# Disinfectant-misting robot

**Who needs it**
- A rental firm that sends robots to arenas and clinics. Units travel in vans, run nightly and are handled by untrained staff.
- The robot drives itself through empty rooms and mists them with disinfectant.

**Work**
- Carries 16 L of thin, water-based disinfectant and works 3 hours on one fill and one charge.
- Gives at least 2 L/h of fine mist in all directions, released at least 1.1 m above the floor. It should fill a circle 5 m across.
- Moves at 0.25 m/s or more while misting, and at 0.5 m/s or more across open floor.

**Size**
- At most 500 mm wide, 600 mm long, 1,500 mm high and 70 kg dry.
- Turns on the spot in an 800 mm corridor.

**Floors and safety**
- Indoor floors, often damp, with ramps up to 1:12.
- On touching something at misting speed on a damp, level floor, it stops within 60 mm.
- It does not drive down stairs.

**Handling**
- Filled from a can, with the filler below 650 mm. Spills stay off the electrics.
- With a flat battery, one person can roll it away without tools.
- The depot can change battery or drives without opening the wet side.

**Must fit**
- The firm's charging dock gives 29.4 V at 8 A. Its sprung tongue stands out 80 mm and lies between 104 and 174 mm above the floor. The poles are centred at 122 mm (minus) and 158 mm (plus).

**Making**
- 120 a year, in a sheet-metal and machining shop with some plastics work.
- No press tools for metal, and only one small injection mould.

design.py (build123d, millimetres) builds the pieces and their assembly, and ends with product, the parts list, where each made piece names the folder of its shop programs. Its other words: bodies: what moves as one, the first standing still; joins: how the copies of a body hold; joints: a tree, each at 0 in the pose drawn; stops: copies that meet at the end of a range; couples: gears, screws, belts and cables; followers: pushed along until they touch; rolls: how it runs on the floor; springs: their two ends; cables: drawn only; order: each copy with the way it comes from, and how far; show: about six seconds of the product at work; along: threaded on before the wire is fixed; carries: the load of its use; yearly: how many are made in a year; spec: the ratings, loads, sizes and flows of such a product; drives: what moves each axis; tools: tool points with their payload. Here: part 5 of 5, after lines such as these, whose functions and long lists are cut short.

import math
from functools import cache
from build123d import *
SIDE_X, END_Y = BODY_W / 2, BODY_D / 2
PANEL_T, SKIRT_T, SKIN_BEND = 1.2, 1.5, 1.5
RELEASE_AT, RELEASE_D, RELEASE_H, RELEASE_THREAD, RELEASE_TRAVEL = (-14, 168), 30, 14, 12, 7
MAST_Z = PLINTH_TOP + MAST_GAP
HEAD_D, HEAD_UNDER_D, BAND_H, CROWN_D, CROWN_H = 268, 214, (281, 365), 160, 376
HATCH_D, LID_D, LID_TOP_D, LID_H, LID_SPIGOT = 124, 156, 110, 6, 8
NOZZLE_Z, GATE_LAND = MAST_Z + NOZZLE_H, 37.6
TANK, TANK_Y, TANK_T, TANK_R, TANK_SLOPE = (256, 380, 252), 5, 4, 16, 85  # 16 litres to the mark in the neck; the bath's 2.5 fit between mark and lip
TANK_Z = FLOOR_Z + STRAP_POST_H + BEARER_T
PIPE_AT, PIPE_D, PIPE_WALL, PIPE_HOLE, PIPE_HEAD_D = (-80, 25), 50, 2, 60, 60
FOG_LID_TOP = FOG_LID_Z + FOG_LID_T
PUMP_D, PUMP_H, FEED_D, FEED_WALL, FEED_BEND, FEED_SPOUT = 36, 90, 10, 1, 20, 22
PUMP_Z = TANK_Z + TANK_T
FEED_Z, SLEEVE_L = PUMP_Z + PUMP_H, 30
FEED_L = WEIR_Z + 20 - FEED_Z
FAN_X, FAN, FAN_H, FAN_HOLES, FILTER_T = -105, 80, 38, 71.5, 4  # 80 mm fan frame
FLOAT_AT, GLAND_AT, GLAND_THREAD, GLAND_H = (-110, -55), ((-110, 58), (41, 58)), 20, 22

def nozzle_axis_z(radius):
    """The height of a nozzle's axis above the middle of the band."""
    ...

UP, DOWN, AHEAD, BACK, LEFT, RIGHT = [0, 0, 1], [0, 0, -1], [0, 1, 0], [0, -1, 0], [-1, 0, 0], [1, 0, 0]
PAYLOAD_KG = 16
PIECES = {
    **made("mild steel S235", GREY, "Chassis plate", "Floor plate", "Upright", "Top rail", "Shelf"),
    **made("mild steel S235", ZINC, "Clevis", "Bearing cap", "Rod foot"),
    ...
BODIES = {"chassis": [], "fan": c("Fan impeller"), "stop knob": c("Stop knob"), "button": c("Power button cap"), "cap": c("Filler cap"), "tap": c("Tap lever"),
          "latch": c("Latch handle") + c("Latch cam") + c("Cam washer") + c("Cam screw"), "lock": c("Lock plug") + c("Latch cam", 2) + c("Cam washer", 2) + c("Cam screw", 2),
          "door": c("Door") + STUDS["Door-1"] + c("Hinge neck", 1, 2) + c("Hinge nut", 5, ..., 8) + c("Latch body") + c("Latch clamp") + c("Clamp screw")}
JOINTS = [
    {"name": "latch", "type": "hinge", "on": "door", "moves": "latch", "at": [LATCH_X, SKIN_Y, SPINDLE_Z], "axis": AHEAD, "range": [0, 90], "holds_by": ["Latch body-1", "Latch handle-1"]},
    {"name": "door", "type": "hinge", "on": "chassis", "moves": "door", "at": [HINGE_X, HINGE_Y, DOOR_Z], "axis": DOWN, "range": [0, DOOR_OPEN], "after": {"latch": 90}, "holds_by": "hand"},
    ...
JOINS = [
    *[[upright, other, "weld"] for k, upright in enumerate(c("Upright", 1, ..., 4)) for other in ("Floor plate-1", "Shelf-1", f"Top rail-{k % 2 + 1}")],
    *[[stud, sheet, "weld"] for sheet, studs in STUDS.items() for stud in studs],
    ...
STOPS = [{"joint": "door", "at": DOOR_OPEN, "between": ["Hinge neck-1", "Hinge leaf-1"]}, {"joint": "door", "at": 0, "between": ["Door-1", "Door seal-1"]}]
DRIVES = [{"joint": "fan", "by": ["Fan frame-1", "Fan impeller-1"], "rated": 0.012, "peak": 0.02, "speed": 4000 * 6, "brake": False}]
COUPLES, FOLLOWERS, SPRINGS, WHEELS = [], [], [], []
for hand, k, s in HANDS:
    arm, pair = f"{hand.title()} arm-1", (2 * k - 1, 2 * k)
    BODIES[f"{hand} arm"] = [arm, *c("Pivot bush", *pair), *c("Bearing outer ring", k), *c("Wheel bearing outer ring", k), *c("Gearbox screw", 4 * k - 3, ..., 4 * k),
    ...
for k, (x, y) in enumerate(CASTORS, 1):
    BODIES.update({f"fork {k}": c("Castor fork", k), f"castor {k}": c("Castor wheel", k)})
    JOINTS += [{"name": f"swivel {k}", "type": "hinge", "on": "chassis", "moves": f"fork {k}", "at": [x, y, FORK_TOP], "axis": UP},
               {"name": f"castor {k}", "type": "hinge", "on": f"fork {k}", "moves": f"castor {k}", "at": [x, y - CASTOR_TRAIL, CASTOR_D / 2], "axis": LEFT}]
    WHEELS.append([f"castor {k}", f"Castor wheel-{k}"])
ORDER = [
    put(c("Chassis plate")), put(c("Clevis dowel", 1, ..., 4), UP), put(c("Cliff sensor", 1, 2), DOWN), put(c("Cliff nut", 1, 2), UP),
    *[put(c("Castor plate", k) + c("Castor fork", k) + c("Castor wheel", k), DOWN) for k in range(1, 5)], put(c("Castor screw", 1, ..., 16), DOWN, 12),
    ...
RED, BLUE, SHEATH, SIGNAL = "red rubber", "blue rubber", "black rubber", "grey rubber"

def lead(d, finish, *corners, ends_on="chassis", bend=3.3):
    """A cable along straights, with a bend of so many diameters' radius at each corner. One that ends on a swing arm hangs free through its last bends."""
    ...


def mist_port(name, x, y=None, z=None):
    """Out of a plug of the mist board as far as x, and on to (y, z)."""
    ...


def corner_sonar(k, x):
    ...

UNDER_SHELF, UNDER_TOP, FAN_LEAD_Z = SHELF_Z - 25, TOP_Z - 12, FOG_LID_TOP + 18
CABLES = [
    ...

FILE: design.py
    lead(4, SIGNAL, *mist_port("float", 150, z=FAN_LEAD_Z + 12), (90, -62, FAN_LEAD_Z + 12), (*FLOAT_AT, FAN_LEAD_Z + 12), (*FLOAT_AT, FOG_LID_TOP + 4)),
    *[corner_sonar(k, x) for k, x in zip(range(1, 5), (150, 156, 150, 156))],
]

product = {
    "name": "Disinfectant-misting robot",
    "yearly": 120,
    "pieces": PIECES,
    "bodies": BODIES,
    "joins": JOINS,
    "joints": JOINTS,
    "stops": STOPS,
    "springs": SPRINGS,
    "couples": COUPLES,
    "followers": FOLLOWERS,
    "drives": DRIVES,
    "rolls": {"along": AHEAD, "wheels": WHEELS},
    "tools": [{"on": "Tank-1", "at": [0, TANK_Y, TANK_Z + TANK[2] / 2], "payload_kg": PAYLOAD_KG}],
    "carries": [{"on": ["Tank-1"], "newtons": 10 * PAYLOAD_KG}],
    # Rails
    #   Battery, 21 to 29.4 V, 30 A: main fuse, power board. The power button switches the battery's protection board, and with it every rail.
    #   Charge, 29.4 V, 8 A: socket or dock contacts, each behind an ideal diode, then the closed contact of K3, F7 10 A, and the battery's own charge port.
    #     Its minus has copper of its own, so the pack's cut-off isn't bridged. The controller opens K3 above 29.6 V and after six hours.
    #     It reads both inputs through optocouplers; it reports docking, and holds the drives off while the cord is in.
    #   Stop loop, F5, 0.5 A: both contacts of the stop button, both brake levers' switches and the bumper in series, then the coils of K1 and K2.
    #     K2 holds itself through one pole. After a stop, only a fresh rising edge from the controller, given on the computer's reset, picks it up again.
    #     The controller reads the loop behind button, levers and bumper, and the switched rail; it gives no edge while a welded contact keeps that rail up.
    #     After a bump it may bridge the bumper alone, for some 3 s. The driver's forward-enable input hangs on the bumper itself, so the robot can then only back off.
    #   Safe, F4, 2 A, through K2's other pole: the driver's enable input, and both brakes (0.4 A each, pulsed down to 24 V mean).
    #     Nothing feeds it back from the motors, and coils and brakes discharge into 18 V clamps: the brakes bite in about 30 ms.
    #     It precharges the switched rail through a diode and 22 ohm.
    #   Switched, 25 A: relay K1, closed after the precharge.
    #     F1 20 A: motor driver, which feeds both motors (5 A, 10 A peak each) and reads their Hall sensors and encoders.
    #       It is set to ramps of 0.5 m/s2, under which all four castors stay down, and to 0.3 m/s ahead and 0.1 m/s back.
    #       It gives 0.6 m/s only on level floor, while the computer keeps reporting that lidar and camera see 1 m clear.
    #       On a ramp, which the computer's inertial sensor reports, it starts uphill at 0.2 m/s2, and keeps to 0.15 m/s downhill with the mist off.
    #       It slows to 0.15 m/s on the level before a descent, which the depth camera has to report from 0.5 m ahead.
    #     F2 10 A: power connector, regulator.
    #   24 V regulated, 8 A: mist board. Its transistors switch the atomizer (5.4 A) and, behind 1.1 A, pump (0.2 A) and fan (0.35 A).
    #   Standby, F6, 0.5 A, ahead of the relays: the mist board's 5 V and the lamp, so that lamp, floats and corner sonars work through a stop.
    #   F3 5 A: converter, which gives 12 V, 5 A to the computer and through it to the lidar.
    #   5 V, 1 A: a regulator on each board, for its microcontroller, the sonars, the ranger, the cliff sensors and both floats.
    # Each cliff sensor has its own input, which it pulls low while it sees the floor. On a drop, a dead sensor or a loose plug the controller drops K2 by itself.
    # Signals: RS-485 from the computer to both boards, CAN to the motor driver. Stop loop, standby, RS-485 and speaker pass the signal connector, eight poles in all;
    #   the camera's USB and the antenna's coax each have a connector of their own.
    "cables": CABLES,
    "order": ORDER,
    "show": [
        {"move": {"latch": 90}, "seconds": 0.4},
        {"move": {"door": 100}, "seconds": 0.8},
        {"move": {"door": 0}, "seconds": 0.7},
        {"move": {"latch": 0}, "seconds": 0.3},
        {"light": True, "move": {"fan": 720}, "seconds": 0.5},
        {"move": {"roll": 900, "fan": 5040}, "seconds": 3, "steady": True},
        {"move": {**{f"swivel {k}": 180 for k in range(1, 5)}, "roll": 840, "fan": 5760}, "seconds": 0.6},
        {"move": {"roll": 760, "fan": 7200}, "seconds": 0.8, "steady": True},
    ],
    "spec": {
        "grams": 55000,
        "size": [2 * (SIDE_X + SKIRT_T + RELEASE_H), None, MAST_Z + CROWN_H + LID_H],  # over the release knobs
        "volts": 24, "watts": 217, "run_hours": 3,
        "flows": [
            {"of": "air", "bar": 0.001, "in": [FAN_X, 27, FOG_LID_TOP + FAN_H - 2], "out": [HEAD_D / 2, 0, NOZZLE_Z + nozzle_axis_z(HEAD_D / 2)], "bore": 6},
            {"of": "water", "bar": 0.1, "in": [*PIPE_AT, PUMP_Z + 20], "out": [PIPE_AT[0], PIPE_AT[1] - FEED_BEND - FEED_SPOUT + 3, FEED_Z + FEED_L], "bore": 6},
        ],
    },
}
